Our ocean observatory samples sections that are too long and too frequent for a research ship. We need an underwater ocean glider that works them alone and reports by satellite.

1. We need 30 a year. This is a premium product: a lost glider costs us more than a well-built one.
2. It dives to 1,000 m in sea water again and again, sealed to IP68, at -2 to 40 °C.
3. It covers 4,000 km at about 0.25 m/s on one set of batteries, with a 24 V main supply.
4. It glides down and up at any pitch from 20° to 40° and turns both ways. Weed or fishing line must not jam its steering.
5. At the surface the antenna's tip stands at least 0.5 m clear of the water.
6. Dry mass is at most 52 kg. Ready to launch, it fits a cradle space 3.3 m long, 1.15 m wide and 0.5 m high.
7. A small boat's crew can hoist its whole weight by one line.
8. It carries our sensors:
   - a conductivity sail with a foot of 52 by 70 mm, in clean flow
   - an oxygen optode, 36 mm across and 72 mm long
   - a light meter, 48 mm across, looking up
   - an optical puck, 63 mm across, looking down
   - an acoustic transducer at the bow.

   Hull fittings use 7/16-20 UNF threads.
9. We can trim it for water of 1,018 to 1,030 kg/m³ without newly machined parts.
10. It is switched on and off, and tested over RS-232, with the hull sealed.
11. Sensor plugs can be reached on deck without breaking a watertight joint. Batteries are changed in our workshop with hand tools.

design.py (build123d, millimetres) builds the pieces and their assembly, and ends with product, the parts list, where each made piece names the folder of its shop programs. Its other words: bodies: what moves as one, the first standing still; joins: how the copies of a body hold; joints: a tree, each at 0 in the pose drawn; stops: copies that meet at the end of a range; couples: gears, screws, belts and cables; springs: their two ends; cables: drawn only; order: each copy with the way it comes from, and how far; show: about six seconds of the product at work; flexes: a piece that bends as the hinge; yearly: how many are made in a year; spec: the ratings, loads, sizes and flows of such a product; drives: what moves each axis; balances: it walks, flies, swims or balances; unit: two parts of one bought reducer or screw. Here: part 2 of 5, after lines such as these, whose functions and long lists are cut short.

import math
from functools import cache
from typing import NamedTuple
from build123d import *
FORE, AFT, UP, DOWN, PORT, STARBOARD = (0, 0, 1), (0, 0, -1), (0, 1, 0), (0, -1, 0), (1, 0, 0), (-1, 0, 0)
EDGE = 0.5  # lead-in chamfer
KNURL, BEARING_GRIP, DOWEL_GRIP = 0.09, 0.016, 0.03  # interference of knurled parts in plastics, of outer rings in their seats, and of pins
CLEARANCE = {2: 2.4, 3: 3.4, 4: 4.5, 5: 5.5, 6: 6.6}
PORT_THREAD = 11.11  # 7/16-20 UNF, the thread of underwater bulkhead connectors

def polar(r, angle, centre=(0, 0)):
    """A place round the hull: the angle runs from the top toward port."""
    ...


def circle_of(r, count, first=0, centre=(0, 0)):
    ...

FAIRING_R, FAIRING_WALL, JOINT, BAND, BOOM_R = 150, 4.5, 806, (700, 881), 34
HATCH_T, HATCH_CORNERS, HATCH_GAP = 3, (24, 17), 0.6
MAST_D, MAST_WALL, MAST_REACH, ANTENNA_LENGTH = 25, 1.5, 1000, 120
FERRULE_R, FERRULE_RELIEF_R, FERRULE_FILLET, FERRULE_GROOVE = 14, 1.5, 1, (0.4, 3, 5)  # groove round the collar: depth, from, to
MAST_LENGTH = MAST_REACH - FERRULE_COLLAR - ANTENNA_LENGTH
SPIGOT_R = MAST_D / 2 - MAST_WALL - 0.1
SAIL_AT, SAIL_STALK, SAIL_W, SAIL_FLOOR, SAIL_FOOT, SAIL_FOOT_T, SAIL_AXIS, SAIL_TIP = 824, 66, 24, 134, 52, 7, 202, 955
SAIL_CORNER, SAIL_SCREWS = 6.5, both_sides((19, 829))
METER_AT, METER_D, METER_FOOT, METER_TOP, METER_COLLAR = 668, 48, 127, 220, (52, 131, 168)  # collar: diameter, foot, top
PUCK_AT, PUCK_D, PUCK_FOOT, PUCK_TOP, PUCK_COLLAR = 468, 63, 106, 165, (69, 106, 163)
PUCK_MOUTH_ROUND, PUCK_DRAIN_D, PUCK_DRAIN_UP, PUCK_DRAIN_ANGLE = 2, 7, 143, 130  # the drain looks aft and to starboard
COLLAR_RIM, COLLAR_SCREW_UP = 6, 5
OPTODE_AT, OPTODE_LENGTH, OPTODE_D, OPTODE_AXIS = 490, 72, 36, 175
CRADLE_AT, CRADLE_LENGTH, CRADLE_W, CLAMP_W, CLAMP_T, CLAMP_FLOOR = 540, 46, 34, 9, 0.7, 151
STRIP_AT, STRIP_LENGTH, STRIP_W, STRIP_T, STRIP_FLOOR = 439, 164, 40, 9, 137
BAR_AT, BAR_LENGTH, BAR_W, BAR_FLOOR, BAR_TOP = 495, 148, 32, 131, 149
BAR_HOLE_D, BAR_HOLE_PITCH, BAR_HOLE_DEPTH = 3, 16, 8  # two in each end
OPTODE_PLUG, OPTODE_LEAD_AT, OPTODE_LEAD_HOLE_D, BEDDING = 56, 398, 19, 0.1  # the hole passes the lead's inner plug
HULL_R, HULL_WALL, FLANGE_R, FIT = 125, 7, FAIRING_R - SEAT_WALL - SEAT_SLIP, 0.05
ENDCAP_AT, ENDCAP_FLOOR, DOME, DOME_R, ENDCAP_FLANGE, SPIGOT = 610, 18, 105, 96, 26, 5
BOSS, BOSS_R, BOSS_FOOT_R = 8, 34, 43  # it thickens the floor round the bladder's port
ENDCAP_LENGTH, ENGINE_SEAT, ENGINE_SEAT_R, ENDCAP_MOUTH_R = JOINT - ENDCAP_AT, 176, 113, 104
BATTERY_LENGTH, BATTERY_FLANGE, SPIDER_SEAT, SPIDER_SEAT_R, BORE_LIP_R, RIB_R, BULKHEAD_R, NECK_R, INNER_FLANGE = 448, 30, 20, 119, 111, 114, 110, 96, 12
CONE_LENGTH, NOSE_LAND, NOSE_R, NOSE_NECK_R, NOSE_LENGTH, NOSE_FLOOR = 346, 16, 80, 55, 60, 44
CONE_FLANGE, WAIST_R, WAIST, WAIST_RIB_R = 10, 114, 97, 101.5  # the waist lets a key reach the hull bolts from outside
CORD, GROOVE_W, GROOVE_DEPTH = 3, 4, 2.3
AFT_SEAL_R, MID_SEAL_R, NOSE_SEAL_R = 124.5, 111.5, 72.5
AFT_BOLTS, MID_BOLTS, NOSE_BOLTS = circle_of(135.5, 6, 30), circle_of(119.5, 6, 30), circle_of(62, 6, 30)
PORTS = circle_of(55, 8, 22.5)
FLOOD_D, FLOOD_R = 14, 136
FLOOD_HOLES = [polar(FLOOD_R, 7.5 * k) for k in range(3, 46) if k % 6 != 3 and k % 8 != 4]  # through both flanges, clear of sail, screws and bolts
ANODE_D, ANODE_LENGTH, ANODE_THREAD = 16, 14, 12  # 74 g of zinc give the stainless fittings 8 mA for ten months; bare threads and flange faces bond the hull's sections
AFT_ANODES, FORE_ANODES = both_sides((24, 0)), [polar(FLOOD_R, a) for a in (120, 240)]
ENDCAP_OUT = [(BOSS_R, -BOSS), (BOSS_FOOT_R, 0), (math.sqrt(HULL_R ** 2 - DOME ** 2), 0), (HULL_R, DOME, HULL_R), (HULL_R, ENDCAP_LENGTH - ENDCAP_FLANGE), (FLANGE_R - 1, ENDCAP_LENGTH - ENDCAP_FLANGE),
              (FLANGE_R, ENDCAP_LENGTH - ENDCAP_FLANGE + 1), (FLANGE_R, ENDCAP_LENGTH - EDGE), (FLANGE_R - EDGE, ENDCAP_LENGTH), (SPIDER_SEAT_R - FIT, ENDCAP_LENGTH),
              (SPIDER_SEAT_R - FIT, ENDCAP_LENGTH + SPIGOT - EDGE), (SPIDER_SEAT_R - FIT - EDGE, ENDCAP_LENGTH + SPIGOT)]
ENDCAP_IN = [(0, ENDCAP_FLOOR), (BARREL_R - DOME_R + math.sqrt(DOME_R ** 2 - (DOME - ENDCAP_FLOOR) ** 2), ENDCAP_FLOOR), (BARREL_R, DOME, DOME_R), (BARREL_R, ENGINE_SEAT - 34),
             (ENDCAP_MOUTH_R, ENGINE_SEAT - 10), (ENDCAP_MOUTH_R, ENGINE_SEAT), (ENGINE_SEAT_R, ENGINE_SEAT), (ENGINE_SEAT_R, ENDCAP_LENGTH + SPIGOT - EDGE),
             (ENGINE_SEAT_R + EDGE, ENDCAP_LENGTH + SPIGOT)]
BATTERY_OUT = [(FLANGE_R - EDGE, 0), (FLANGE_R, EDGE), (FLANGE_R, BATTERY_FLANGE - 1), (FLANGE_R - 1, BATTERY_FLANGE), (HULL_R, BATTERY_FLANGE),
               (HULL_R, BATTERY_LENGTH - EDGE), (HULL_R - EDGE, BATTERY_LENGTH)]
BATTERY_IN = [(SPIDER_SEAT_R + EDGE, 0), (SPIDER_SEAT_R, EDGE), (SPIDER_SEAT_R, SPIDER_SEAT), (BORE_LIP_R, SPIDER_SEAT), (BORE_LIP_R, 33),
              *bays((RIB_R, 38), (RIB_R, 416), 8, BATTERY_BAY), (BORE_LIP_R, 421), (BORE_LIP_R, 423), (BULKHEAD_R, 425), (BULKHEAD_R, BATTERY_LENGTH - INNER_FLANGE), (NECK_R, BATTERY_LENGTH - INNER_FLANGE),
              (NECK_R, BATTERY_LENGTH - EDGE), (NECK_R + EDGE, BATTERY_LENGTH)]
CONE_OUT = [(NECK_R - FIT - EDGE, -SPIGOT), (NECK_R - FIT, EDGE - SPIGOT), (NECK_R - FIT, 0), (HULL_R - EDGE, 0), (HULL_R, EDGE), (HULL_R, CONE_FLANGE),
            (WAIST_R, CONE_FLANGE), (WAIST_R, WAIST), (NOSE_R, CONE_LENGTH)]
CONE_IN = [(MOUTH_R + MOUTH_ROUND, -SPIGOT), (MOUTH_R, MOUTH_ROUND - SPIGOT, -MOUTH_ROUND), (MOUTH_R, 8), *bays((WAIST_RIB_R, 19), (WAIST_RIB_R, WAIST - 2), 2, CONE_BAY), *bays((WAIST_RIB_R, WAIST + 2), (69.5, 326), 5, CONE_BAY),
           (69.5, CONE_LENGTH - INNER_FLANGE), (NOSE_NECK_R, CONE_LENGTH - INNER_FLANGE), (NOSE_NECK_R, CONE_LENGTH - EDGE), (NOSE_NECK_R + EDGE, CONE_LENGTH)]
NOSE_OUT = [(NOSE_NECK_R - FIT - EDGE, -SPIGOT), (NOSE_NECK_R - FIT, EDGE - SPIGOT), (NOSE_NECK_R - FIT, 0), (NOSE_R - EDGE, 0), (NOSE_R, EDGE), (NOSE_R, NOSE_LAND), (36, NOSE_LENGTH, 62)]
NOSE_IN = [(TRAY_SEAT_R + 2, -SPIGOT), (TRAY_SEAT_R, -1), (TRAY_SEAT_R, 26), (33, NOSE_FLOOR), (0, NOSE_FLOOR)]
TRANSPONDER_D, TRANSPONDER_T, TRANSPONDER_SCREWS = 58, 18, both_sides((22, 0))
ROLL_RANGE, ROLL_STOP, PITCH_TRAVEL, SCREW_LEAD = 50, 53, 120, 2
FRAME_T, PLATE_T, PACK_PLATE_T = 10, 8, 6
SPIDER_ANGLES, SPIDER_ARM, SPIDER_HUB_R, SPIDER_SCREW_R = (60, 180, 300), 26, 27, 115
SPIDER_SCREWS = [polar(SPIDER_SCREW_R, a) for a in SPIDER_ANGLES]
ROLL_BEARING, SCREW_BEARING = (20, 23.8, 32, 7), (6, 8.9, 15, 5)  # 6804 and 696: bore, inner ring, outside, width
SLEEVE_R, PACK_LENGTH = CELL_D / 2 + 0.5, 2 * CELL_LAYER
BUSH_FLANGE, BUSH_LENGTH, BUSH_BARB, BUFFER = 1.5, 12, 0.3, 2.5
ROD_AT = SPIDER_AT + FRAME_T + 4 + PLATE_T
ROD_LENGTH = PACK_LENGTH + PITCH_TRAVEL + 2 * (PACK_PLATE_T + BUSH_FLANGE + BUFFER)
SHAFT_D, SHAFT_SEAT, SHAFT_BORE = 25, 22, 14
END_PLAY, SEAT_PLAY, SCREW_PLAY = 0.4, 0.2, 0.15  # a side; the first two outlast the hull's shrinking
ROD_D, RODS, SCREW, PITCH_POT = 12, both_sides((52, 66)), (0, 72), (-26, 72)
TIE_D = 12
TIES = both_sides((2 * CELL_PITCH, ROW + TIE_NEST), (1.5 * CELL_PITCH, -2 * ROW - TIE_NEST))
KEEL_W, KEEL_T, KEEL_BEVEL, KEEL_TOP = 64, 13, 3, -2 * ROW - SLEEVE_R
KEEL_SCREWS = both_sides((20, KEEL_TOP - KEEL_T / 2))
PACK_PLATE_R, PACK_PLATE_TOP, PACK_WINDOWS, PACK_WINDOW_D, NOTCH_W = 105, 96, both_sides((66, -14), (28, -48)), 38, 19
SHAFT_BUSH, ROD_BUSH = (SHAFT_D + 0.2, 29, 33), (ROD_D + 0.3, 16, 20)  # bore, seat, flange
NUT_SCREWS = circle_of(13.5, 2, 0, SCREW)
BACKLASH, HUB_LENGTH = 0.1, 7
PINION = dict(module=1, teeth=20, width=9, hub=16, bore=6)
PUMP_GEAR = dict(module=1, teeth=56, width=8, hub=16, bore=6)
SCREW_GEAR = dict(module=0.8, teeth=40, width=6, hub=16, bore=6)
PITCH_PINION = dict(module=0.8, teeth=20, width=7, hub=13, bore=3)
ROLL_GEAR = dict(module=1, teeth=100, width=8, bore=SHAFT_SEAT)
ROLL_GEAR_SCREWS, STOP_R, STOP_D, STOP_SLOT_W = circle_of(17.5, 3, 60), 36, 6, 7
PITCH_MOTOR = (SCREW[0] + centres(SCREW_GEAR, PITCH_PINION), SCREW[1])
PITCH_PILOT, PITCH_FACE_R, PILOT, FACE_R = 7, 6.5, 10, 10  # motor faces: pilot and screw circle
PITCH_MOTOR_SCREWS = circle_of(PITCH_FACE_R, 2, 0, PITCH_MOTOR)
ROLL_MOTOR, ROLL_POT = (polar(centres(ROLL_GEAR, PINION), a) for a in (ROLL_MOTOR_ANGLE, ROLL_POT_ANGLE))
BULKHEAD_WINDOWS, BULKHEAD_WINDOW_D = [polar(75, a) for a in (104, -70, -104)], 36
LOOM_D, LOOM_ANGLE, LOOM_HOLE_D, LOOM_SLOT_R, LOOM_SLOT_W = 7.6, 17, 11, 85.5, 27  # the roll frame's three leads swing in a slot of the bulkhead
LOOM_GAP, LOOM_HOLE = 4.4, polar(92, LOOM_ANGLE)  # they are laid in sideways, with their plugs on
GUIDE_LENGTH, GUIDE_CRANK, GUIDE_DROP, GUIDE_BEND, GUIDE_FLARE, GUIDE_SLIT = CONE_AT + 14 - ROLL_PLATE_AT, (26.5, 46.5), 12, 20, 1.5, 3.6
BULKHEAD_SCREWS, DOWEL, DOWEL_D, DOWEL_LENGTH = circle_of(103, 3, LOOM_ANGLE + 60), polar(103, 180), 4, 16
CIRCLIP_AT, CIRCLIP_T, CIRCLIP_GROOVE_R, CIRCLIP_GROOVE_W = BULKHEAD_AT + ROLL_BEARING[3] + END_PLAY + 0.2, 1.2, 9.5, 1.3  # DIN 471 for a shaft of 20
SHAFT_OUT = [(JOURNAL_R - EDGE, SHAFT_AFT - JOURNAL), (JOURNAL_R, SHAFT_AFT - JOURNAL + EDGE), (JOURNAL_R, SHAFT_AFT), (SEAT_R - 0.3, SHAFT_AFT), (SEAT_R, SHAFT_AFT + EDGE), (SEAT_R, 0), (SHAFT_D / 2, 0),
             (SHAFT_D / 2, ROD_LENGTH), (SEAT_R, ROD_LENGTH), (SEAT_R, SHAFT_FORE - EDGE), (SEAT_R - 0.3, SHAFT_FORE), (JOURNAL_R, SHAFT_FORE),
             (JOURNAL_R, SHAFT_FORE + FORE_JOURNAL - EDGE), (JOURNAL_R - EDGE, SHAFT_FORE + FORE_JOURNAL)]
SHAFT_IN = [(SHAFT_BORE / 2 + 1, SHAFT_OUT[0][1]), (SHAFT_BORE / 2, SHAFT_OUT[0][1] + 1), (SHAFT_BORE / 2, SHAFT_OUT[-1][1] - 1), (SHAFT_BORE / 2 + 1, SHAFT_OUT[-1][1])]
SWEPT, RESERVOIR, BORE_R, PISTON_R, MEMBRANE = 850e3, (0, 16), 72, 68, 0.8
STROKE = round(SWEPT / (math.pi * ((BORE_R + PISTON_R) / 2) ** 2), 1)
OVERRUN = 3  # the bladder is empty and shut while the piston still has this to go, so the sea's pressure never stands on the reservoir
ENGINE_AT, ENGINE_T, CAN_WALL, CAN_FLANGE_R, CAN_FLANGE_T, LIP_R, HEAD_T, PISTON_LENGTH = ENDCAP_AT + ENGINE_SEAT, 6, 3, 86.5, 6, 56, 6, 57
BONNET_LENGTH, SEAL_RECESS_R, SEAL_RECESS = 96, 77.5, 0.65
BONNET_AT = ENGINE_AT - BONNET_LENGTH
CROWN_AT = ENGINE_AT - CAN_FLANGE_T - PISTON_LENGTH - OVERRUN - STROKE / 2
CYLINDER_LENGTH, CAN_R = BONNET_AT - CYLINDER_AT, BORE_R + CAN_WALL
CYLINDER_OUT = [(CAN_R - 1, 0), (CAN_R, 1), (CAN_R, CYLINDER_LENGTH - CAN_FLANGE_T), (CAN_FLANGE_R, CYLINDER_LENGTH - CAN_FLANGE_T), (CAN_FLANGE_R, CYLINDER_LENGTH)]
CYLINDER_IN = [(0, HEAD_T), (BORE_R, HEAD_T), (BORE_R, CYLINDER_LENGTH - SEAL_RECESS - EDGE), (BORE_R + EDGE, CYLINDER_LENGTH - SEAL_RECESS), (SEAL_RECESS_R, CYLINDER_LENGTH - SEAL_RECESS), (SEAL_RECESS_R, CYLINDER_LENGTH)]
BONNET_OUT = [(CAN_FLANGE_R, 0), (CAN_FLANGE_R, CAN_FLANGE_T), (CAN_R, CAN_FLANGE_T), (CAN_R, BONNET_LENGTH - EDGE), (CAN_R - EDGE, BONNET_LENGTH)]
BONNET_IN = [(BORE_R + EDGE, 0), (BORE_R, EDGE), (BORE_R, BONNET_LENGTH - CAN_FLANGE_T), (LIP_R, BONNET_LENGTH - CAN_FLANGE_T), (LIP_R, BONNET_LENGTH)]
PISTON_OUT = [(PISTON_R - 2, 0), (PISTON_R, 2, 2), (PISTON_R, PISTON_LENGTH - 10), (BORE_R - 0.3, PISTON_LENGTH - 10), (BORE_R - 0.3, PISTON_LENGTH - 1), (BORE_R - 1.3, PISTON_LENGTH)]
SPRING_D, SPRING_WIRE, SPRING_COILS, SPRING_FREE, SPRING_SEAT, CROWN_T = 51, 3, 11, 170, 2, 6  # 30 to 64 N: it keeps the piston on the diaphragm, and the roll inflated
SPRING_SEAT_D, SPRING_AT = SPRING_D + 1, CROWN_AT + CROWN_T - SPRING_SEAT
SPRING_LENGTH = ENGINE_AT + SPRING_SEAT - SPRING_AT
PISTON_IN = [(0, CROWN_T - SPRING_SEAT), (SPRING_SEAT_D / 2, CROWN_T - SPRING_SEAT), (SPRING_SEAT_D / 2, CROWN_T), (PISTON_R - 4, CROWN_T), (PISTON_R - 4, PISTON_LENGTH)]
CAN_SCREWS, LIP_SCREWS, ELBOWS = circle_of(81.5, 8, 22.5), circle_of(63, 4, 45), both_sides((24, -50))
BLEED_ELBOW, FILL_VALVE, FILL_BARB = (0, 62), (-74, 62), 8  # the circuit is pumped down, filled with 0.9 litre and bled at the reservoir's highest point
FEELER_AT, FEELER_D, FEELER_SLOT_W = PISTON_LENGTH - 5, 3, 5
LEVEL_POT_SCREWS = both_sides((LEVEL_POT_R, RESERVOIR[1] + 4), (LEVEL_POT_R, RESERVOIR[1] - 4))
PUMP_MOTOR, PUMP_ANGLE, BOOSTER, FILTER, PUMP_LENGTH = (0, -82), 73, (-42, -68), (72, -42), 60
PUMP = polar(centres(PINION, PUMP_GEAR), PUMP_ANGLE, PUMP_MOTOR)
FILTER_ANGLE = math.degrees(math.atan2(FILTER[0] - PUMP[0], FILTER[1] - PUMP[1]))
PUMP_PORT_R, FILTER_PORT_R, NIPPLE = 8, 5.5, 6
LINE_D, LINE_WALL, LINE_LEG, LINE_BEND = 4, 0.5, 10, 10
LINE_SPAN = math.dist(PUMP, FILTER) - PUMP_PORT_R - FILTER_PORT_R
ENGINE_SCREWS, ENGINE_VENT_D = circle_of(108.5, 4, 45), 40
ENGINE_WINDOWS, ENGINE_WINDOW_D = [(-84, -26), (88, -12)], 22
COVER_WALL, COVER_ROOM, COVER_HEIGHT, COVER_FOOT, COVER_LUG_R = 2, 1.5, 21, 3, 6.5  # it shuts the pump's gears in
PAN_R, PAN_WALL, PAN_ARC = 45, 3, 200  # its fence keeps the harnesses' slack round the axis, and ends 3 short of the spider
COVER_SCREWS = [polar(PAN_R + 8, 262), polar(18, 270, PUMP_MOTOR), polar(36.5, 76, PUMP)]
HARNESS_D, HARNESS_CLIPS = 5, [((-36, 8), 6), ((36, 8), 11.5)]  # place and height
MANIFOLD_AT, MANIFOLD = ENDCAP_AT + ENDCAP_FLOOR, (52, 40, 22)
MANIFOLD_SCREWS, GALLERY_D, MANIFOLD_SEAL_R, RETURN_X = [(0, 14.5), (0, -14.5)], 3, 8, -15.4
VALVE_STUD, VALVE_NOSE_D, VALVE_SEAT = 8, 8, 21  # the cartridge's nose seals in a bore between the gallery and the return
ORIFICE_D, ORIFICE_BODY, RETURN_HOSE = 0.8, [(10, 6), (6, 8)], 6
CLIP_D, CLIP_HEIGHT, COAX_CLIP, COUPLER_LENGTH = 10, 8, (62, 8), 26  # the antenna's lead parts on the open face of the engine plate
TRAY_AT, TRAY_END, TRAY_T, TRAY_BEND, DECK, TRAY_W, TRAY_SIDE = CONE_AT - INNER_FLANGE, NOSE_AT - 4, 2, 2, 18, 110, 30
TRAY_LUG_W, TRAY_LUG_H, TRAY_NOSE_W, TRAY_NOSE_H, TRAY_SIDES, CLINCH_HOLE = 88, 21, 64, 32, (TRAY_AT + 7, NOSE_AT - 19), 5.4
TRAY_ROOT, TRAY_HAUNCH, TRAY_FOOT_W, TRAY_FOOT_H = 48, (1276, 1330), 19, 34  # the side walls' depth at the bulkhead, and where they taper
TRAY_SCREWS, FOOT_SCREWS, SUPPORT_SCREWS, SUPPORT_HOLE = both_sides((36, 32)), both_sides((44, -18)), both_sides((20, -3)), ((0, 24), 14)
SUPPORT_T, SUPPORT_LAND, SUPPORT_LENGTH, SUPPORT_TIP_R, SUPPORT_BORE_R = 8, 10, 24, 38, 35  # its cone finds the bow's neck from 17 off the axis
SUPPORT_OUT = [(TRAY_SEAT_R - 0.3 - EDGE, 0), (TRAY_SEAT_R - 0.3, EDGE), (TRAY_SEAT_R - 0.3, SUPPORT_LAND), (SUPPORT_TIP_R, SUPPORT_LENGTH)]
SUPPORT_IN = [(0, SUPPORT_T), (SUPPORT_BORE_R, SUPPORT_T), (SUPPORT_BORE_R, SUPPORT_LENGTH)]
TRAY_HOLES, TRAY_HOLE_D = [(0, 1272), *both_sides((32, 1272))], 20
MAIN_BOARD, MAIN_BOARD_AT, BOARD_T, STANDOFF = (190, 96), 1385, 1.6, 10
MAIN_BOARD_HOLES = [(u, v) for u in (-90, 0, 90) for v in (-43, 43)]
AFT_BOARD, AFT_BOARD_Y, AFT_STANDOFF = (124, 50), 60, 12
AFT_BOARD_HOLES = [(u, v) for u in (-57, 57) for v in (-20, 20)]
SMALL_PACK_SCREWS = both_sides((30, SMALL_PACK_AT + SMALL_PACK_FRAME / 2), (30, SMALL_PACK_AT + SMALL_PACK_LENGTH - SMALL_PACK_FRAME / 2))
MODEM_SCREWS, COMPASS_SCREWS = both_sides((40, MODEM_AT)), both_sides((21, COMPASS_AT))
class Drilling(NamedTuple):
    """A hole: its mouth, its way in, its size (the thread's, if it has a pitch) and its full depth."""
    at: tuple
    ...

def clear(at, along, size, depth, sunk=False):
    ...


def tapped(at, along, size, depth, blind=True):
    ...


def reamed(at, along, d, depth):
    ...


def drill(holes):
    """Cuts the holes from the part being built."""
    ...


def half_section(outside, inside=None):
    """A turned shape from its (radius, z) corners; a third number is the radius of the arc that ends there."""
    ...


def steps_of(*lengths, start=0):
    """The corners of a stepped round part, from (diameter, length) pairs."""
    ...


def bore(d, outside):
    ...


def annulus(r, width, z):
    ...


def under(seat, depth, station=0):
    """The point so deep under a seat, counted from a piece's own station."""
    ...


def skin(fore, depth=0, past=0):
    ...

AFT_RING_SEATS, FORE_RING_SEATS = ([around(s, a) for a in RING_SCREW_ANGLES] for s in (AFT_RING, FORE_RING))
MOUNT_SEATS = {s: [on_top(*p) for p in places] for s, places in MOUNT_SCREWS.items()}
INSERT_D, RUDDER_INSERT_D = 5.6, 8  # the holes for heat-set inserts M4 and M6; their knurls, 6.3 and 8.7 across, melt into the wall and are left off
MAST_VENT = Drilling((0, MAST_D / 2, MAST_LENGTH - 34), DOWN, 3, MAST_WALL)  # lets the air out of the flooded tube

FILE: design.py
MAST_MOUTH = Drilling((0, 0, 0), FORE, MAST_D - 2 * MAST_WALL, 1, sink=2 * (SPIGOT_R + FERRULE_FILLET))  # clears the ferrule's fillet


def make_mast():
    with BuildPart() as mast:
        extrude(annulus((MAST_D - MAST_WALL) / 2, MAST_WALL, 0), amount=MAST_LENGTH)
        drill([MAST_VENT, MAST_MOUTH])
    return mast.part


def collar(station, sensor_d, sizes):
    """It is bonded under the hatch by its rim, and a set screw in an insert holds the sensor."""
    d, foot, top = sizes
    with BuildPart() as sleeve:
        with BuildSketch(Plane.XZ.offset(-foot)):
            Circle(d / 2 + COLLAR_RIM)
        extrude(amount=top - foot, dir=UP)
        add(Pos(0, 0, -station) * skin(False, HATCH_T), mode=Mode.INTERSECT)
        with BuildSketch(Plane.XZ.offset(-foot)):
            Circle(d / 2)
        extrude(amount=top - foot, dir=UP)
        with Locations(Plane.XZ):
            Hole(sensor_d / 2 + 0.15, top + 1)
        drill([Drilling((0, foot + COLLAR_SCREW_UP, d / 2 + COLLAR_RIM), AFT, INSERT_D, 10)])
    return sleeve.part


def make_meter_collar():
    return collar(METER_AT, METER_D, METER_COLLAR)


def make_puck_collar():
    x, z = polar(1, PUCK_DRAIN_ANGLE)
    with BuildPart() as sleeve:
        add(collar(PUCK_AT, PUCK_D, PUCK_COLLAR))
        fillet(sleeve.faces().sort_by(Axis.Y)[-1].outer_wire().edges(), PUCK_MOUTH_ROUND)
        drill([Drilling((0, PUCK_DRAIN_UP, 0), (x, 0, z), PUCK_DRAIN_D, PUCK_COLLAR[0])])
    return sleeve.part


def saddle(station, length, width, floor, top):
    """A block whose underside is bedded on the top hatch, with pilot holes for two screws from below."""
    with BuildPart() as block:
        with Locations((0, (floor + top) / 2, 0)):
            Box(length, top - floor, width)
        chamfer(block.edges(), 1)
        add(Pos(0, 0, -station) * skin(False, -BEDDING), mode=Mode.SUBTRACT)
        drill([Drilling(tuple(under(seat, 0, station)), tuple(seat[1]), 2.7, 11, blind=True) for seat in MOUNT_SEATS[station]])
    return block.part


def make_saddle_strip():
    return saddle(STRIP_AT, STRIP_LENGTH - 4, STRIP_W, STRIP_FLOOR - 13, STRIP_FLOOR)


def make_trim_strip():
    with BuildPart() as strip:
        Box(STRIP_LENGTH, STRIP_T, STRIP_W, align=(Align.CENTER, Align.MIN, Align.CENTER))
        chamfer(strip.edges(), 0.8)
    return strip.part


def make_trim_bar():
    with BuildPart() as bar:
        add(saddle(BAR_AT, BAR_LENGTH, BAR_W, BAR_FLOOR, BAR_TOP))
        drill([Drilling((side * BAR_LENGTH / 2, (BAR_FLOOR + BAR_TOP) / 2, z), (-side, 0, 0), BAR_HOLE_D, BAR_HOLE_DEPTH, blind=True)
               for side in (1, -1) for z in (BAR_HOLE_PITCH / 2, -BAR_HOLE_PITCH / 2)])
    return bar.part


def clamp_loop(grow):
    """The path of the hose clamp: over the optode and through the cradle."""
    with BuildSketch() as loop:
        with Locations((0, OPTODE_AXIS)):
            Circle(OPTODE_D / 2 + grow)
        with Locations((0, (OPTODE_AXIS + CLAMP_FLOOR - grow) / 2)):
            Rectangle(OPTODE_D + 2 * grow, OPTODE_AXIS - CLAMP_FLOOR + grow)
        fillet(loop.vertices().group_by(Axis.Y)[0], 1 + grow)
    return loop.sketch


def make_optode_cradle():
    with BuildPart() as cradle:
        add(saddle(CRADLE_AT, CRADLE_W, CRADLE_LENGTH, BAR_FLOOR, OPTODE_AXIS - 8))
        with Locations((0, OPTODE_AXIS, 0)):
            Hole(OPTODE_D / 2, CRADLE_LENGTH)
        with Locations((0, CLAMP_FLOOR - 1, 0)):
            Box(CRADLE_W + 2, 2, CLAMP_W + 1, mode=Mode.SUBTRACT)
    return cradle.part


# ---------------------------------------------------------------- pressure hull

def ring_taps(seats, station):
    return [tapped(under(seat, FAIRING_R - FLANGE_R, station), -seat[1], 4, 10) for seat in seats]


ENDCAP_AFT_HOLES = [tapped((0, 0, -BOSS), FORE, PORT_THREAD, BOSS + ENDCAP_FLOOR, blind=False), *[tapped((*p, 0), FORE, PORT_THREAD, ENDCAP_FLOOR, blind=False) for p in PORTS],
                    *[tapped((*p, -BOSS), FORE, 4, 8) for p in AFT_ANODES]]
ENDCAP_FORE_HOLES = [*[clear((*p, ENDCAP_LENGTH), AFT, 5, ENDCAP_FLANGE) for p in AFT_BOLTS], *[tapped((*p, ENGINE_SEAT), AFT, 4, 8) for p in ENGINE_SCREWS],
                     *[Drilling((*p, ENDCAP_LENGTH), AFT, FLOOD_D, ENDCAP_FLANGE) for p in FLOOD_HOLES]]
ENDCAP_JIG_HOLES = [*ring_taps(AFT_RING_SEATS, ENDCAP_AT), *[tapped((*p, ENDCAP_FLOOR), AFT, 4, 10) for p in MANIFOLD_SCREWS]]
BATTERY_AFT_HOLES = [*[tapped((*p, 0), FORE, 5, 16) for p in AFT_BOLTS], *[tapped((*p, SPIDER_SEAT), FORE, 4, 8) for p in SPIDER_SCREWS],
                     *[Drilling((*p, 0), FORE, FLOOD_D, BATTERY_FLANGE) for p in FLOOD_HOLES if p not in FORE_ANODES]]
ANODE_RELIEFS = [Drilling((*p, 0), FORE, 6, BATTERY_FLANGE - ANODE_THREAD, blind=True) for p in FORE_ANODES]
ANODE_HOLES = [tapped((*p, BATTERY_FLANGE - ANODE_THREAD), FORE, 4, ANODE_THREAD, blind=False) for p in FORE_ANODES]
BATTERY_FORE_HOLES = [*[tapped((*p, BATTERY_LENGTH), AFT, 5, 13) for p in MID_BOLTS], *[clear((*p, BATTERY_LENGTH), AFT, 4, INNER_FLANGE, sunk=True) for p in BULKHEAD_SCREWS],
                      Drilling((*DOWEL, BATTERY_LENGTH), AFT, DOWEL_D + 0.2, INNER_FLANGE)]
BATTERY_JIG_HOLES = [*ring_taps(FORE_RING_SEATS, JOINT), *[tapped((x, SAIL_FLOOR, s - JOINT), DOWN, 4, 10.5) for x, s in SAIL_SCREWS]]
CONE_AFT_HOLES = [clear((*p, 0), FORE, 5, CONE_FLANGE) for p in MID_BOLTS]
CONE_FORE_HOLES = [clear((*p, CONE_LENGTH), AFT, 5, INNER_FLANGE) for p in NOSE_BOLTS]
NOSE_HOLES = [tapped((*p, 0), FORE, 5, 15) for p in NOSE_BOLTS]
NOSE_JIG_HOLES = [tapped((*p, NOSE_FLOOR), FORE, 3, 8) for p in TRANSPONDER_SCREWS]
TRANSDUCER_HOLE = tapped((0, 0, NOSE_LENGTH), AFT, PORT_THREAD, NOSE_LENGTH - NOSE_FLOOR, blind=False)


def sail_slot():
    """Across the top of both flanges: the sail's seat, and the way for its lead."""
    with BuildSketch() as slot:
        with Locations((0, SAIL_FLOOR)):
            Rectangle(SAIL_FOOT + 2 * SAIL_CORNER + 1, FAIRING_R - SAIL_FLOOR, align=(Align.CENTER, Align.MIN))
        fillet(slot.vertices().group_by(Axis.Y)[0], SAIL_CORNER)
    return slot.sketch


def make_aft_endcap():
    with BuildPart() as endcap:
        revolve(half_section(ENDCAP_OUT, ENDCAP_IN), Axis.Z)
        extrude(sail_slot(), amount=ENDCAP_LENGTH + 1, mode=Mode.SUBTRACT)
        drill([*ENDCAP_AFT_HOLES, *ENDCAP_FORE_HOLES, *ENDCAP_JIG_HOLES])
    return endcap.part


def make_battery_hull():
    with BuildPart() as hull:
        revolve(half_section(BATTERY_OUT, BATTERY_IN), Axis.Z)
        extrude(annulus(AFT_SEAL_R, GROOVE_W, 0), amount=GROOVE_DEPTH, mode=Mode.SUBTRACT)
        extrude(sail_slot(), amount=BATTERY_FLANGE + 1, mode=Mode.SUBTRACT)
        drill([*BATTERY_AFT_HOLES, *BATTERY_FORE_HOLES, *BATTERY_JIG_HOLES, *ANODE_RELIEFS])
        drill(ANODE_HOLES)
    return hull.part


def make_electronics_hull():
    with BuildPart() as hull:
        revolve(half_section(CONE_OUT, CONE_IN), Axis.Z)
        extrude(annulus(MID_SEAL_R, GROOVE_W, 0), amount=GROOVE_DEPTH, mode=Mode.SUBTRACT)
        drill([*CONE_AFT_HOLES, *CONE_FORE_HOLES])
    return hull.part


def make_nose_cap():
    with BuildPart() as cap:
        revolve(half_section(NOSE_OUT, NOSE_IN), Axis.Z)
        extrude(annulus(NOSE_SEAL_R, GROOVE_W, 0), amount=GROOVE_DEPTH, mode=Mode.SUBTRACT)
        drill([*NOSE_HOLES, *NOSE_JIG_HOLES, TRANSDUCER_HOLE])
    return cap.part


# ---------------------------------------------------------------- mass shifter

def face_screws(centre):
    return circle_of(FACE_R, 3, 0, centre)


def motor_seat(centre, z, along, depth):
    """The pilot and the three countersunk screws of a face-mounted motor or pump."""
    return [reamed((*centre, z), along, PILOT, depth), *[clear((*p, z), along, 3, depth, sunk=True) for p in face_screws(centre)]]


def bearing_seat(bearing, centre, z, way):
    """A pocket in the face at z, with a lip behind it that touches the outer ring only."""
    r, lip, width = (bearing[2] - BEARING_GRIP) / 2, bearing[2] / 2 - 1.5, bearing[3]
    corners = [(r + EDGE, 0), (r, EDGE), (r, width), (lip, width), (lip, FRAME_T + 1)]
    with BuildPart() as seat:
        revolve(half_section(corners), Axis.Z)
    return Location(Plane((*centre, z), z_dir=way)) * seat.part


def spider_outline():
    with BuildSketch() as outline:
        Circle(SPIDER_HUB_R)
        for angle in SPIDER_ANGLES:
            with Locations(Rot(0, 0, -angle)):
                Rectangle(SPIDER_ARM, SPIDER_SEAT_R + 5, align=(Align.CENTER, Align.MIN))
        Circle(SPIDER_SEAT_R - SEAT_PLAY, mode=Mode.INTERSECT)
        fillet([v for v in outline.vertices() if math.hypot(v.X, v.Y) < SPIDER_HUB_R + 1], 12)
    return outline.sketch


SPIDER_HOLES = [clear((*p, FRAME_T), AFT, 4, FRAME_T) for p in SPIDER_SCREWS]


def make_aft_spider():
    with BuildPart() as spider:
        extrude(spider_outline(), amount=FRAME_T)
        add(bearing_seat(ROLL_BEARING, (0, 0), FRAME_T, AFT), mode=Mode.SUBTRACT)
        drill(SPIDER_HOLES)
    return spider.part


def bulkhead_outline():
    with BuildSketch() as outline:
        Circle(BULKHEAD_R - SEAT_PLAY)
        with Locations(BULKHEAD_WINDOWS):
            Circle(BULKHEAD_WINDOW_D / 2, mode=Mode.SUBTRACT)
        reach = ROLL_STOP - math.degrees((STOP_SLOT_W - STOP_D) / 2 / STOP_R)
        SlotArc(Edge.make_three_point_arc(*[polar(STOP_R, a) for a in (-reach, 0, reach)]), STOP_SLOT_W, mode=Mode.SUBTRACT)
        SlotArc(Edge.make_three_point_arc(*[polar(LOOM_SLOT_R, LOOM_ANGLE + a) for a in (-ROLL_STOP, 0, ROLL_STOP)]), LOOM_SLOT_W, mode=Mode.SUBTRACT)
    return outline.sketch


BULKHEAD_HOLES = [*[tapped((*p, 0), FORE, 4, FRAME_T, blind=False) for p in BULKHEAD_SCREWS + TRAY_SCREWS + FOOT_SCREWS], reamed((*DOWEL, 0), FORE, DOWEL_D - DOWEL_GRIP, FRAME_T),
                  *motor_seat(ROLL_MOTOR, 0, FORE, FRAME_T), *motor_seat(ROLL_POT, 0, FORE, FRAME_T)]


def make_bulkhead():
    with BuildPart() as bulkhead:
        extrude(bulkhead_outline(), amount=FRAME_T)
        add(bearing_seat(ROLL_BEARING, (0, 0), 0, FORE), mode=Mode.SUBTRACT)
        drill(BULKHEAD_HOLES)
    return bulkhead.part


def make_roll_shaft():
    with BuildPart() as shaft:
        revolve(half_section(SHAFT_OUT, SHAFT_IN), Axis.Z)
        extrude(annulus(CIRCLIP_GROOVE_R + 1, 2, CIRCLIP_AT - ROD_AT), amount=CIRCLIP_GROOVE_W, mode=Mode.SUBTRACT)
    return shaft.part


def roll_plate_outline(loom=False):
    with BuildSketch() as outline:
        Polygon((-16, -25), (16, -25), (68, 60), (54, 78), (34, 98), (-34, 98), (-54, 78), (-68, 60), align=None)
        fillet(outline.vertices(), 14)
        with Locations((0, 42)):
            SlotOverall(56, 18, mode=Mode.SUBTRACT)
        if loom:
            with Locations(LOOM_HOLE):
                Circle(LOOM_HOLE_D / 2, mode=Mode.SUBTRACT)
                Rectangle(LOOM_GAP, 2 * LOOM_HOLE_D, align=(Align.CENTER, Align.MIN), mode=Mode.SUBTRACT)
    return outline.sketch

ROLL_PLATE_HOLES = [reamed((0, 0, 0), FORE, SHAFT_SEAT, PLATE_T)]
AFT_ROLL_PLATE_HOLES = [*ROLL_PLATE_HOLES, *[clear((*p, PLATE_T), AFT, 5, PLATE_T, sunk=True) for p in RODS]]
FORE_ROLL_PLATE_HOLES = [*ROLL_PLATE_HOLES, *[clear((*p, PLATE_T), AFT, 5, PLATE_T, sunk=True) for p in [*RODS, PITCH_POT]], reamed((*PITCH_MOTOR, 0), FORE, PITCH_PILOT, PLATE_T),
                         *[clear((*p, 0), FORE, 2, PLATE_T) for p in PITCH_MOTOR_SCREWS], *[tapped((*p, 0), FORE, 4, PLATE_T, blind=False) for p in ROLL_GEAR_SCREWS]]


def roll_plate(holes, loom=False):
    """Its face z = 0 looks toward the pack."""
    with BuildPart() as plate:
        extrude(roll_plate_outline(loom), amount=PLATE_T)
        add(bearing_seat(SCREW_BEARING, SCREW, 0, FORE), mode=Mode.SUBTRACT)
        drill(holes)
    return plate.part


def make_aft_roll_plate():
    return roll_plate(AFT_ROLL_PLATE_HOLES)


def make_fore_roll_plate():
    return roll_plate(FORE_ROLL_PLATE_HOLES, loom=True)


def make_loom_guide():
    """A slit, cranked sleeve with a bell mouth, which snaps into the fore roll plate from ahead; its key shuts the plate's gap, and keeps it from turning."""
    r, barb, bell = LOOM_HOLE_D / 2 - 0.15, LOOM_HOLE_D / 2 + BUSH_BARB, GUIDE_LENGTH - 4
    root = [(r - 0.3, -3), (barb, -1.3), (barb, -0.3), (r, -0.3), (r, PLATE_T), (r + 1.5, PLATE_T), (r + 1.5, PLATE_T + BUSH_FLANGE)]
    with BuildPart() as guide:
        with BuildLine(Plane.YZ):
            FilletPolyline((0, root[-1][1]), (0, GUIDE_CRANK[0]), (-GUIDE_DROP, GUIDE_CRANK[1]), (-GUIDE_DROP, bell), radius=GUIDE_BEND)
        with BuildSketch(Plane.XY.offset(root[-1][1])):
            Circle(r)
            Circle(LOOM_D / 2, mode=Mode.SUBTRACT)
            Rectangle(LOOM_HOLE_D, GUIDE_SLIT, align=(Align.MAX, Align.CENTER), mode=Mode.SUBTRACT)
        sweep()
        for y, outside, inside in ((0, root, [(LOOM_D / 2 + EDGE, -3), (LOOM_D / 2, -2), (LOOM_D / 2, root[-1][1])]),
                                   (-GUIDE_DROP, [(r, bell), (r + GUIDE_FLARE, GUIDE_LENGTH)], [(LOOM_D / 2, bell), (LOOM_D / 2 + GUIDE_FLARE, GUIDE_LENGTH, -6)])):
            with BuildPart(mode=Mode.PRIVATE) as end:
                revolve(half_section(outside, inside), Axis.Z)
                Box(LOOM_HOLE_D, GUIDE_SLIT, 3 * GUIDE_LENGTH, align=(Align.MAX, Align.CENTER, Align.CENTER), mode=Mode.SUBTRACT)
            add(Pos(0, y, 0) * end.part)
        with Locations((0, r - 1, 0)):
            Box(LOOM_GAP - 0.4, 4, PLATE_T, align=(Align.CENTER, Align.MIN, Align.MIN))
    return guide.part


def rod_corners(d, length):
    return [(d / 2 - EDGE, 0), (d / 2, EDGE), (d / 2, length - EDGE), (d / 2 - EDGE, length)]


def end_taps(length, places=((0, 0),)):
    return [tapped((*p, z), way, 5, 12) for z, way in ((0, FORE), (length, AFT)) for p in places]


def rod(d, length):
    with BuildPart() as bar:
        revolve(half_section(rod_corners(d, length)), Axis.Z)
        drill(end_taps(length))
    return bar.part


def make_guide_rod():
    return rod(ROD_D, ROD_LENGTH)


def make_tie_rod():
    return rod(TIE_D, PACK_LENGTH)


def pack_plate_outline(notches=()):
    with BuildSketch() as outline:
        Circle(PACK_PLATE_R)
        with Locations((0, PACK_PLATE_TOP)):
            Rectangle(2 * PACK_PLATE_R, 20, align=(Align.CENTER, Align.MIN), mode=Mode.SUBTRACT)
        with Locations(PACK_WINDOWS):
            Circle(PACK_WINDOW_D / 2, mode=Mode.SUBTRACT)
        for x, y in notches:
            with Locations((x, y + 20)):
                SlotCenterToCenter(40, NOTCH_W, rotation=90, mode=Mode.SUBTRACT)
    return outline.sketch


PACK_PLATE_HOLES = [reamed((0, 0, 0), FORE, SHAFT_BUSH[1], PACK_PLATE_T), Drilling((*SCREW, 0), FORE, 12, PACK_PLATE_T), *[clear((*p, 0), FORE, 5, PACK_PLATE_T) for p in [*TIES, *KEEL_SCREWS]]]
AFT_PACK_PLATE_HOLES = [*PACK_PLATE_HOLES, *[Drilling((*p, 0), FORE, ROD_D + 2, PACK_PLATE_T) for p in RODS], clear((*PITCH_POT, 0), FORE, 4, PACK_PLATE_T, sunk=True)]
FORE_PACK_PLATE_HOLES = [*PACK_PLATE_HOLES, *[reamed((*p, 0), FORE, ROD_BUSH[1], PACK_PLATE_T) for p in RODS], *[tapped((*p, 0), FORE, 4, PACK_PLATE_T, blind=False) for p in NUT_SCREWS]]
PACK_NOTCHES = [PITCH_MOTOR, PITCH_POT]


def make_aft_pack_plate():
    with BuildPart() as plate:
        extrude(pack_plate_outline(), amount=PACK_PLATE_T)
        drill(AFT_PACK_PLATE_HOLES)
    return plate.part


def make_fore_pack_plate():
    with BuildPart() as plate:
        extrude(pack_plate_outline(PACK_NOTCHES), amount=PACK_PLATE_T)
        drill(FORE_PACK_PLATE_HOLES)
    return plate.part


KEEL_HOLES = end_taps(PACK_LENGTH, [(x, 0) for x, _ in KEEL_SCREWS])


def make_keel():
    with BuildPart() as keel:
        with BuildSketch():
            Rectangle(KEEL_W, KEEL_T)
        extrude(amount=PACK_LENGTH)
        chamfer(keel.edges().filter_by(Axis.Z).group_by(Axis.Y)[0], KEEL_BEVEL)
        drill(KEEL_HOLES)
    return keel.part


def bush_corners(sizes):
    """Tight in its plate, between its flange and a barb."""
    seat, barb, behind = sizes[1] / 2 + 0.02, sizes[1] / 2 + BUSH_BARB, PACK_PLATE_T + 0.2
    return [(sizes[2] / 2, -BUSH_FLANGE), (sizes[2] / 2, 0), (seat, 0), (seat, behind), (barb, behind), (barb, behind + 1), (seat - EDGE, BUSH_LENGTH)]


def bush(sizes):
    with BuildPart() as sleeve:
        revolve(half_section(bush_corners(sizes), bore(sizes[0], bush_corners(sizes))), Axis.Z)
    return sleeve.part


def make_shaft_bush():
    return bush(SHAFT_BUSH)


def make_rod_bush():
    return bush(ROD_BUSH)


def spur(gear, z=0):
    """Involute teeth of 20 degrees, the first on +x."""
    m, count = gear["module"], gear["teeth"]
    pitch_r, pressure = m * count / 2, math.radians(20)
    base, tip, root = pitch_r * math.cos(pressure), pitch_r + m, pitch_r - 1.25 * m
    involute = lambda a: math.tan(a) - a
    half = lambda r: (math.pi * m / 2 - BACKLASH) / 2 / pitch_r + involute(pressure) - involute(math.acos(min(base / r, 1)))
    radii = [max(base, root), pitch_r, tip]
    edges = []
    for k in range(count):
        place = lambda r, side, k=k: (r * math.cos(2 * math.pi * k / count + side * half(r)), r * math.sin(2 * math.pi * k / count + side * half(r)), z)
        edges += [Edge.make_three_point_arc(*[place(r, side) for r in radii]) for side in (-1, 1)]
        edges += [Edge.make_line(place(root, side), place(base, side)) for side in (-1, 1) if root < base]
        edges += [Edge.make_line(place(tip, -1), place(tip, 1)), Edge.make_line(place(root, 1), place(root, -1, k + 1))]
    return Face(Wire(edges))


def gear_screw(gear):
    """Tapped to the bore, or right across where the bore is no wider than the tap."""
    return tapped((gear["hub"] / 2, 0, HUB_LENGTH / 2), STARBOARD, 3, (gear["hub"] - gear["bore"]) / 2 if gear["bore"] > 3 else gear["hub"], blind=False)


def hub_gear(gear):
    with BuildPart() as wheel:
        Cylinder(gear["hub"] / 2, HUB_LENGTH, align=(Align.CENTER, Align.CENTER, Align.MIN))
        extrude(spur(gear, HUB_LENGTH), amount=gear["width"], dir=FORE)
        Hole(gear["bore"] / 2, HUB_LENGTH + gear["width"])
        drill([gear_screw(gear)])
    return wheel.part


def make_pinion():
    return hub_gear(PINION)


def make_pump_gear():
    return hub_gear(PUMP_GEAR)


def make_screw_gear():
    return hub_gear(SCREW_GEAR)


def make_pitch_pinion():
    return hub_gear(PITCH_PINION)


ROLL_GEAR_HOLES = [*[clear((*p, ROLL_GEAR["width"]), AFT, 4, ROLL_GEAR["width"]) for p in ROLL_GEAR_SCREWS], reamed((0, STOP_R, ROLL_GEAR["width"]), AFT, STOP_D - DOWEL_GRIP, ROLL_GEAR["width"])]


def make_roll_gear():
    with BuildPart() as wheel:
        extrude(spur(ROLL_GEAR), amount=ROLL_GEAR["width"], dir=FORE)
        Hole(ROLL_GEAR["bore"] / 2, ROLL_GEAR["width"])
        drill(ROLL_GEAR_HOLES)
    return wheel.part


# ---------------------------------------------------------------- buoyancy engine

CYLINDER_HOLES = [*[tapped((*p, CYLINDER_LENGTH), AFT, 4, CAN_FLANGE_T, blind=False) for p in CAN_SCREWS], *[tapped((*p, HEAD_T), AFT, 5, HEAD_T, blind=False) for p in [*ELBOWS, BLEED_ELBOW]]]
BONNET_HOLES = [*[clear((*p, 0), FORE, 4, CAN_FLANGE_T) for p in CAN_SCREWS], *[tapped((*p, BONNET_LENGTH), AFT, 4, CAN_FLANGE_T, blind=False) for p in LIP_SCREWS]]
PISTON_HOLES = [reamed((side * BORE_R, 0, FEELER_AT), (-side, 0, 0), FEELER_D, BORE_R - PISTON_R + 4) for side in (1, -1)]
FEELER_SLOT = (CROWN_AT + FEELER_AT + OVERRUN / 2 - BONNET_AT, STROKE + OVERRUN + FEELER_SLOT_W)  # middle, length


def make_reservoir_cylinder():
    with BuildPart() as cylinder:
        revolve(half_section(CYLINDER_OUT, CYLINDER_IN), Axis.Z)
        drill(CYLINDER_HOLES)
    return cylinder.part


def feeler_slot():
    with BuildSketch(Plane.YZ) as slot:
        with Locations((0, FEELER_SLOT[0])):
            SlotOverall(FEELER_SLOT[1], FEELER_SLOT_W, rotation=90)
    return slot.sketch


def make_reservoir_bonnet():
    with BuildPart() as bonnet:
        revolve(half_section(BONNET_OUT, BONNET_IN), Axis.Z)
        extrude(feeler_slot(), amount=CAN_R + 1, both=True, mode=Mode.SUBTRACT)
        drill(BONNET_HOLES)
    return bonnet.part


def make_piston():
    with BuildPart() as piston:
        revolve(half_section(PISTON_OUT, PISTON_IN), Axis.Z)
        drill(PISTON_HOLES)
    return piston.part


def make_piston_spring():
    with BuildPart() as spring:
        extrude(annulus((SPRING_D - SPRING_WIRE) / 2, SPRING_WIRE, 0), amount=SPRING_LENGTH)
    return spring.part


def engine_plate_outline():
    with BuildSketch() as outline:
        Circle(ENGINE_SEAT_R - EDGE)
        with Locations(RESERVOIR):
            Circle(ENGINE_VENT_D / 2, mode=Mode.SUBTRACT)
        with Locations(ENGINE_WINDOWS):
            Circle(ENGINE_WINDOW_D / 2, mode=Mode.SUBTRACT)
    return outline.sketch


BONNET_SCREWS = [(RESERVOIR[0] + x, RESERVOIR[1] + y) for x, y in LIP_SCREWS]
AFT_STANDOFFS = [(u, AFT_BOARD_Y + v) for u, v in AFT_BOARD_HOLES]
STANDOFF_D = 4.2
ENGINE_PLATE_HOLES = [*[clear((*p, ENGINE_T), AFT, 4, ENGINE_T) for p in [*ENGINE_SCREWS, FILTER]], *[clear((*p, ENGINE_T), AFT, 4, ENGINE_T, sunk=True) for p in BONNET_SCREWS],
                      *[clear((*p, ENGINE_T), AFT, 3, ENGINE_T) for p in LEVEL_POT_SCREWS], *[Drilling((*p, ENGINE_T), AFT, STANDOFF_D, ENGINE_T) for p in AFT_STANDOFFS],
                      *[h for unit in (PUMP_MOTOR, PUMP, BOOSTER) for h in motor_seat(unit, ENGINE_T, AFT, ENGINE_T)],
                      *[tapped((*p, ENGINE_T), AFT, size, ENGINE_T, blind=False) for p, size in ((FILL_VALVE, 8), *[(p, 3) for p in (COAX_CLIP, *COVER_SCREWS, *dict(HARNESS_CLIPS))])]]


def make_engine_plate():
    with BuildPart() as plate:
        extrude(engine_plate_outline(), amount=ENGINE_T)
        with Locations(RESERVOIR):
            Cylinder(SPRING_SEAT_D / 2, 2 * SPRING_SEAT, mode=Mode.SUBTRACT)
        drill(ENGINE_PLATE_HOLES)
    return plate.part


def gear_room(grow):
    with BuildSketch() as room:
        for place, gear in ((PUMP, PUMP_GEAR), (PUMP_MOTOR, PINION)):
            with Locations(place):
                Circle(gear["module"] * (gear["teeth"] / 2 + 1) + COVER_ROOM + grow)
    return room.sketch


def make_gear_cover():
    """A hood over the pump's gears, in one with the fence of the pan in which the harnesses' slack lies."""
    with BuildPart() as cover:
        extrude(gear_room(COVER_WALL), amount=COVER_HEIGHT)
        fillet(cover.edges().group_by(Axis.Z)[-1], 1.5)
        with BuildSketch():
            SlotArc(Edge.make_three_point_arc(*[polar(PAN_R + PAN_WALL / 2, 180 + side * PAN_ARC / 2) for side in (-1, 0, 1)]), PAN_WALL)
        extrude(amount=COVER_HEIGHT)
        with BuildSketch():
            with Locations(COVER_SCREWS):
                Circle(COVER_LUG_R)
        extrude(amount=COVER_FOOT)
        extrude(gear_room(0), amount=COVER_HEIGHT - COVER_WALL, mode=Mode.SUBTRACT)
        drill([clear((*p, COVER_FOOT), AFT, 3, COVER_FOOT) for p in COVER_SCREWS])
    return cover.part


MID = MANIFOLD[2] / 2
MANIFOLD_HOLES = [*[clear((*p, 0), FORE, 4, MANIFOLD[2]) for p in MANIFOLD_SCREWS], Drilling((0, 0, 0), FORE, GALLERY_D, MID - 1)]
MANIFOLD_PORTS = [tapped((MANIFOLD[0] / 2, 0, MID), STARBOARD, 10, 10), tapped((-MANIFOLD[0] / 2, 0, MID), PORT, 12, VALVE_STUD + 1),
                  Drilling((-MANIFOLD[0] / 2, 0, MID), PORT, VALVE_NOSE_D, VALVE_SEAT, ream=True, blind=True),
                  Drilling((MANIFOLD[0] / 2 - 12, 0, MID), STARBOARD, GALLERY_D, MANIFOLD[0] - 12 - VALVE_SEAT),
                  tapped((RETURN_X, -MANIFOLD[1] / 2, MID), UP, 5, 7), Drilling((RETURN_X, -MANIFOLD[1] / 2, MID), UP, 2.5, MANIFOLD[1] / 2 - 3)]
MANIFOLD_GROOVE = (2.7, 1.5)  # for a cord of 2


def make_valve_manifold():
    with BuildPart() as block:
        Box(*MANIFOLD, align=(Align.CENTER, Align.CENTER, Align.MIN))
        extrude(annulus(MANIFOLD_SEAL_R, MANIFOLD_GROOVE[0], 0), amount=MANIFOLD_GROOVE[1], mode=Mode.SUBTRACT)
        drill([*MANIFOLD_HOLES, *MANIFOLD_PORTS])
    return block.part


def make_oil_line():
    with BuildPart() as line:
        with BuildLine(Plane.XZ):
            FilletPolyline((0, 0), (0, LINE_LEG + LINE_BEND), (LINE_SPAN, LINE_LEG + LINE_BEND), (LINE_SPAN, 0), radius=LINE_BEND)
        sweep(annulus((LINE_D - LINE_WALL) / 2, LINE_WALL, 0))
    return line.part


# ---------------------------------------------------------------- electronics

MAIN_STANDOFFS = [(v, MAIN_BOARD_AT + u) for u, v in MAIN_BOARD_HOLES]
DECK_HOLES = [(STANDOFF_D, MAIN_STANDOFFS), (CLEARANCE[4], SMALL_PACK_SCREWS), (CLEARANCE[3], [*MODEM_SCREWS, *COMPASS_SCREWS]), (TRAY_HOLE_D, TRAY_HOLES)]
TRAY_LENGTH = TRAY_END - TRAY_AT


def make_electronics_tray():
    """A channel whose side walls run back to the bulkhead and turn in as feet; a lug is turned up there, and one down at the nose."""
    top, middle, mean, side = DECK + TRAY_T, DECK + TRAY_T / 2, TRAY_BEND + TRAY_T / 2, (TRAY_W - TRAY_T) / 2
    (start, end), (deep, shallow) = ([s - TRAY_AT for s in stations] for stations in (TRAY_SIDES, TRAY_HAUNCH))
    with BuildPart() as tray:
        with BuildSketch(Plane.XY.offset(start)):
            with BuildLine():
                FilletPolyline((-side, top - TRAY_ROOT), (-side, middle), (side, middle), (side, top - TRAY_ROOT), radius=mean)
            trace(line_width=TRAY_T)
        extrude(amount=end - start)
        with BuildSketch(Plane.YZ):
            Polygon((top - TRAY_ROOT, deep), (top - TRAY_SIDE, shallow), (top - TRAY_SIDE, end), (top - TRAY_ROOT, end), align=None)
        extrude(amount=TRAY_W, both=True, mode=Mode.SUBTRACT)
        for width, corners in ((TRAY_LUG_W, [(DECK + TRAY_LUG_H, TRAY_T / 2), (middle, TRAY_T / 2), (middle, start)]),
                               (TRAY_NOSE_W, [(middle, end), (middle, TRAY_LENGTH - TRAY_T / 2), (top - TRAY_NOSE_H, TRAY_LENGTH - TRAY_T / 2)])):
            with BuildSketch(Plane.YZ):
                with BuildLine():
                    FilletPolyline(corners, radius=mean)
                trace(line_width=TRAY_T)
            extrude(amount=width / 2, both=True)
        for hand in (1, -1):
            with BuildSketch(Plane.XZ.offset(TRAY_ROOT - top)):
                with BuildLine():
                    FilletPolyline((hand * side, start), (hand * side, TRAY_T / 2), (hand * (TRAY_W / 2 - TRAY_FOOT_W), TRAY_T / 2), radius=mean)
                trace(line_width=TRAY_T)
            extrude(amount=TRAY_FOOT_H, dir=UP)
        drill([*[Drilling((x, top, s - TRAY_AT), DOWN, d, TRAY_T) for d, places in DECK_HOLES for x, s in places],
               *[clear((*p, 0), FORE, 4, TRAY_T) for p in TRAY_SCREWS + FOOT_SCREWS], *[Drilling((*p, TRAY_LENGTH), AFT, CLINCH_HOLE, TRAY_T) for p in SUPPORT_SCREWS]])
    return tray.part


SUPPORT_HOLES = [*[clear((*p, 0), FORE, 4, SUPPORT_T) for p in SUPPORT_SCREWS], Drilling((*SUPPORT_HOLE[0], 0), FORE, SUPPORT_HOLE[1], SUPPORT_T)]


def make_tray_support():
    with BuildPart() as cone:
        revolve(half_section(SUPPORT_OUT, SUPPORT_IN), Axis.Z)
        drill(SUPPORT_HOLES)
    return cone.part


BOARD_CORNER, BOARD_HOLE_D = 3, 3.2


def board(size, holes):
    with BuildPart() as laminate:
        with BuildSketch():
            RectangleRounded(*size, BOARD_CORNER)
            with Locations(holes):
                Circle(BOARD_HOLE_D / 2, mode=Mode.SUBTRACT)
        extrude(amount=BOARD_T)
    return laminate.part


def make_main_board():
    return board(MAIN_BOARD, MAIN_BOARD_HOLES)


def make_aft_board():
    return board(AFT_BOARD, AFT_BOARD_HOLES)


# ---------------------------------------------------------------- bought parts: their outsides, with typical sizes and masses

@cache
def screw(standard, size, length):
    """ISO 4762 cap, ISO 10642 countersunk and ISO 4026 set screws, and pan-head tapping screws."""
    r, lead = size / 2, 0.11 * size
    shank = [(r - lead, -length), (r, lead - length)]
    head_r = {2: 1.9, 3: 2.75, 4: 3.5, 5: 4.25}.get(size, size)
    head, socket = {"ISO4762": ([(r, 0), (head_r, 0), (head_r, 0.9 * size), (head_r - 0.09 * size, size)], 0.8),
                    "ISO10642": ([(r, -0.62 * size), (1.12 * size, 0)], 0.63), "ISO4026": ([(r, 0)], 0.5),
                    "TAPPING": ([(r, 0), (size, 0), (size, 0.4 * size), (0.6 * size, 0.72 * size)], 0.6)}[standard]
    with BuildPart() as part:
        revolve(half_section(shank + head), Axis.Z)
        with BuildSketch(Plane.XY.offset(head[-1][1])):
            RegularPolygon(socket * r, 6, major_radius=False)
        extrude(amount=-0.48 * size, mode=Mode.SUBTRACT)
    return part.part


@cache
def tube(outside, inside, start, end):
    with BuildPart() as part:
        extrude(annulus((outside + inside) / 4, (outside - inside) / 2, start), amount=end - start)
    return part.part


def inner_ring(bearing):
    return tube(bearing[1], bearing[0], 0, bearing[3])


def outer_ring(bearing):
    return tube(bearing[2], bearing[1] + 0.3, 0, bearing[3])


@cache
def o_ring(r, cord):
    with BuildPart() as part:
        Torus(r, cord / 2)
    return part.part


@cache
def turned(*lengths, start=0, bore_d=0):
    corners = steps_of(*lengths, start=start)
    with BuildPart() as part:
        revolve(half_section(corners, bore(bore_d, corners)), Axis.Z)
    return part.part


def make_clinch_nut():
    return turned((CLINCH_HOLE, 0.9), (7.9, 2), start=-0.9, bore_d=4)


def grommet(hole, wall, bore_d):
    return turned((hole + 3, 1.5), (hole, wall), (hole + 3, 1.5), start=-1.5, bore_d=bore_d)


def cable_clip(bore_d, height, stud_length):
    """An open ring on a stem with an M3 stud; the leads run along x, and are pressed in from above."""
    with BuildPart() as part:
        with BuildSketch(Plane.YZ):
            Rectangle(7, height, align=(Align.CENTER, Align.MIN))
            with Locations((0, height)):
                Circle(bore_d / 2 + 1.5)
                Circle(bore_d / 2, mode=Mode.SUBTRACT)
                Rectangle(0.45 * bore_d, bore_d, align=(Align.CENTER, Align.MIN), mode=Mode.SUBTRACT)
        extrude(amount=3.5, both=True)
        Cylinder(1.5, stud_length, align=(Align.CENTER, Align.CENTER, Align.MAX))
    return part.part


def dowel(d, length):
    with BuildPart() as pin:
        revolve(half_section(rod_corners(d, length)), Axis.Z)
    return pin.part


def make_circlip():
    with BuildPart() as part:
        add(tube(2 * CIRCLIP_GROOVE_R + 5.2, 2 * CIRCLIP_GROOVE_R, 0, CIRCLIP_T))
        Box(3, 2 * CIRCLIP_GROOVE_R, 3 * CIRCLIP_T, align=(Align.CENTER, Align.MAX, Align.CENTER), mode=Mode.SUBTRACT)
    return part.part


FACE_TAPS = [tapped((*p, 0), AFT, 3, 6) for p in face_screws((0, 0))]
PITCH_FACE_TAPS = [tapped((*p, 0), AFT, 2, 5) for p in circle_of(PITCH_FACE_R, 2)]


def case(lengths, shaft_d=6, pilot=PILOT, taps=FACE_TAPS, nipples=()):
    """A face-mounted unit: its face is z = 0 and its shaft points to +z."""
    depth = sum(length for _, length in lengths)
    with BuildPart() as part:
        revolve(half_section(steps_of(*lengths, (pilot, 2), start=-depth)), Axis.Z)
        if shaft_d:
            Hole(shaft_d / 2 + 0.03, 10)
        drill(taps)
        for place in nipples:
            add(Pos(*place, -depth - NIPPLE) * tube(7.5, LINE_D, 0, NIPPLE))
    return part.part


@cache
def shaft(d, length):
    """With a flat on +x for the set screw."""
    with BuildPart() as part:
        revolve(half_section([(d / 2, -9.9), (d / 2, length - 0.3), (d / 2 - 0.3, length)]), Axis.Z)
        with Locations((d * 5 / 12, 0, length - 15)):
            Box(d, d, 16, align=(Align.MIN, Align.CENTER, Align.MIN), mode=Mode.SUBTRACT)
    return part.part


PITCH_MOTOR_BODY, ROLL_MOTOR_BODY, ROLL_POT_BODY = [(16, 14), (15.6, 41), (16, 23)], [(22, 16), (25.6, 29), (26, 46)], [(22, 20), (26, 10)]
PUMP_MOTOR_BODY, BOOSTER_BODY = [(38, 6), (40, 65)], [(24, 18), (26, 44)]


def make_main_pump():
    return case([(30, 20), (32, PUMP_LENGTH - 20)], nipples=circle_of(PUMP_PORT_R, 2, FILTER_ANGLE))


def make_booster_pump():
    return case(BOOSTER_BODY, shaft_d=0, nipples=circle_of(6, 2, 90))


FILTER_TAPS = [tapped((0, 0, 0), AFT, 4, 8)]


def make_oil_filter():
    with BuildPart() as part:
        revolve(half_section(steps_of((22, 14), (20, PUMP_LENGTH - 14), start=-PUMP_LENGTH)), Axis.Z)
        drill(FILTER_TAPS)
        for place in circle_of(FILTER_PORT_R, 2, FILTER_ANGLE):
            add(Pos(*place, -PUMP_LENGTH - NIPPLE) * tube(7.5, LINE_D, 0, NIPPLE))
    return part.part


@cache
def fitting(thread, stud, flats, *body, bore_d=0):
    """A screw-in unit: its stud points to -z, its hexagon seats on z = 0."""
    with BuildPart() as part:
        revolve(half_section(steps_of((thread, stud + 1), start=-stud)), Axis.Z)
        with BuildSketch():
            RegularPolygon(flats / 2, 6, major_radius=False)
        extrude(amount=5)
        add(turned(*body, start=5))
        if bore_d:
            Hole(bore_d / 2)
    return part.part


def make_solenoid_valve():
    with BuildPart() as part:
        add(fitting(12, VALVE_STUD, 17, (20, 32)))
        add(turned((VALVE_NOSE_D - 0.02, 6), (7, VALVE_SEAT - VALVE_STUD - 7), start=1 - VALVE_SEAT))
    return part.part


def make_bleed_orifice():
    with BuildPart() as part:
        add(fitting(5, 6, 10, *ORIFICE_BODY, bore_d=2.5))
        add(tube(4, ORIFICE_D, 2, 2.5))
    return part.part


def make_fill_valve():
    """Its stud ends in a barb for the hose."""
    with BuildPart() as part:
        add(fitting(8, ENGINE_T, 11, (9, 8)))
        add(turned((5, FILL_BARB), start=-ENGINE_T - FILL_BARB))
    return part.part


CONNECTOR_LENGTH, PLUG_LENGTH, PLUG_GRIP = 14, 30, 8
CABLE_PLUG, ANTENNA_PLUG, SERIAL_PLUG = (17, 13), (11, 8), (8.5, 6)  # across the plug, and across the socket that it goes over


@cache
def plug(d, socket_d):
    with BuildPart() as part:
        outside = steps_of((d, 3 * PLUG_GRIP), (d // 2 + 1, PLUG_LENGTH - 2 * PLUG_GRIP), start=-PLUG_GRIP)
        revolve(half_section(outside, [(socket_d / 2, -PLUG_GRIP), (socket_d / 2, 0), (0, 0)]), Axis.Z)
    return part.part


def connector(sizes):
    return fitting(PORT_THREAD, ENDCAP_FLOOR, 16, (sizes[1], CONNECTOR_LENGTH - 5))
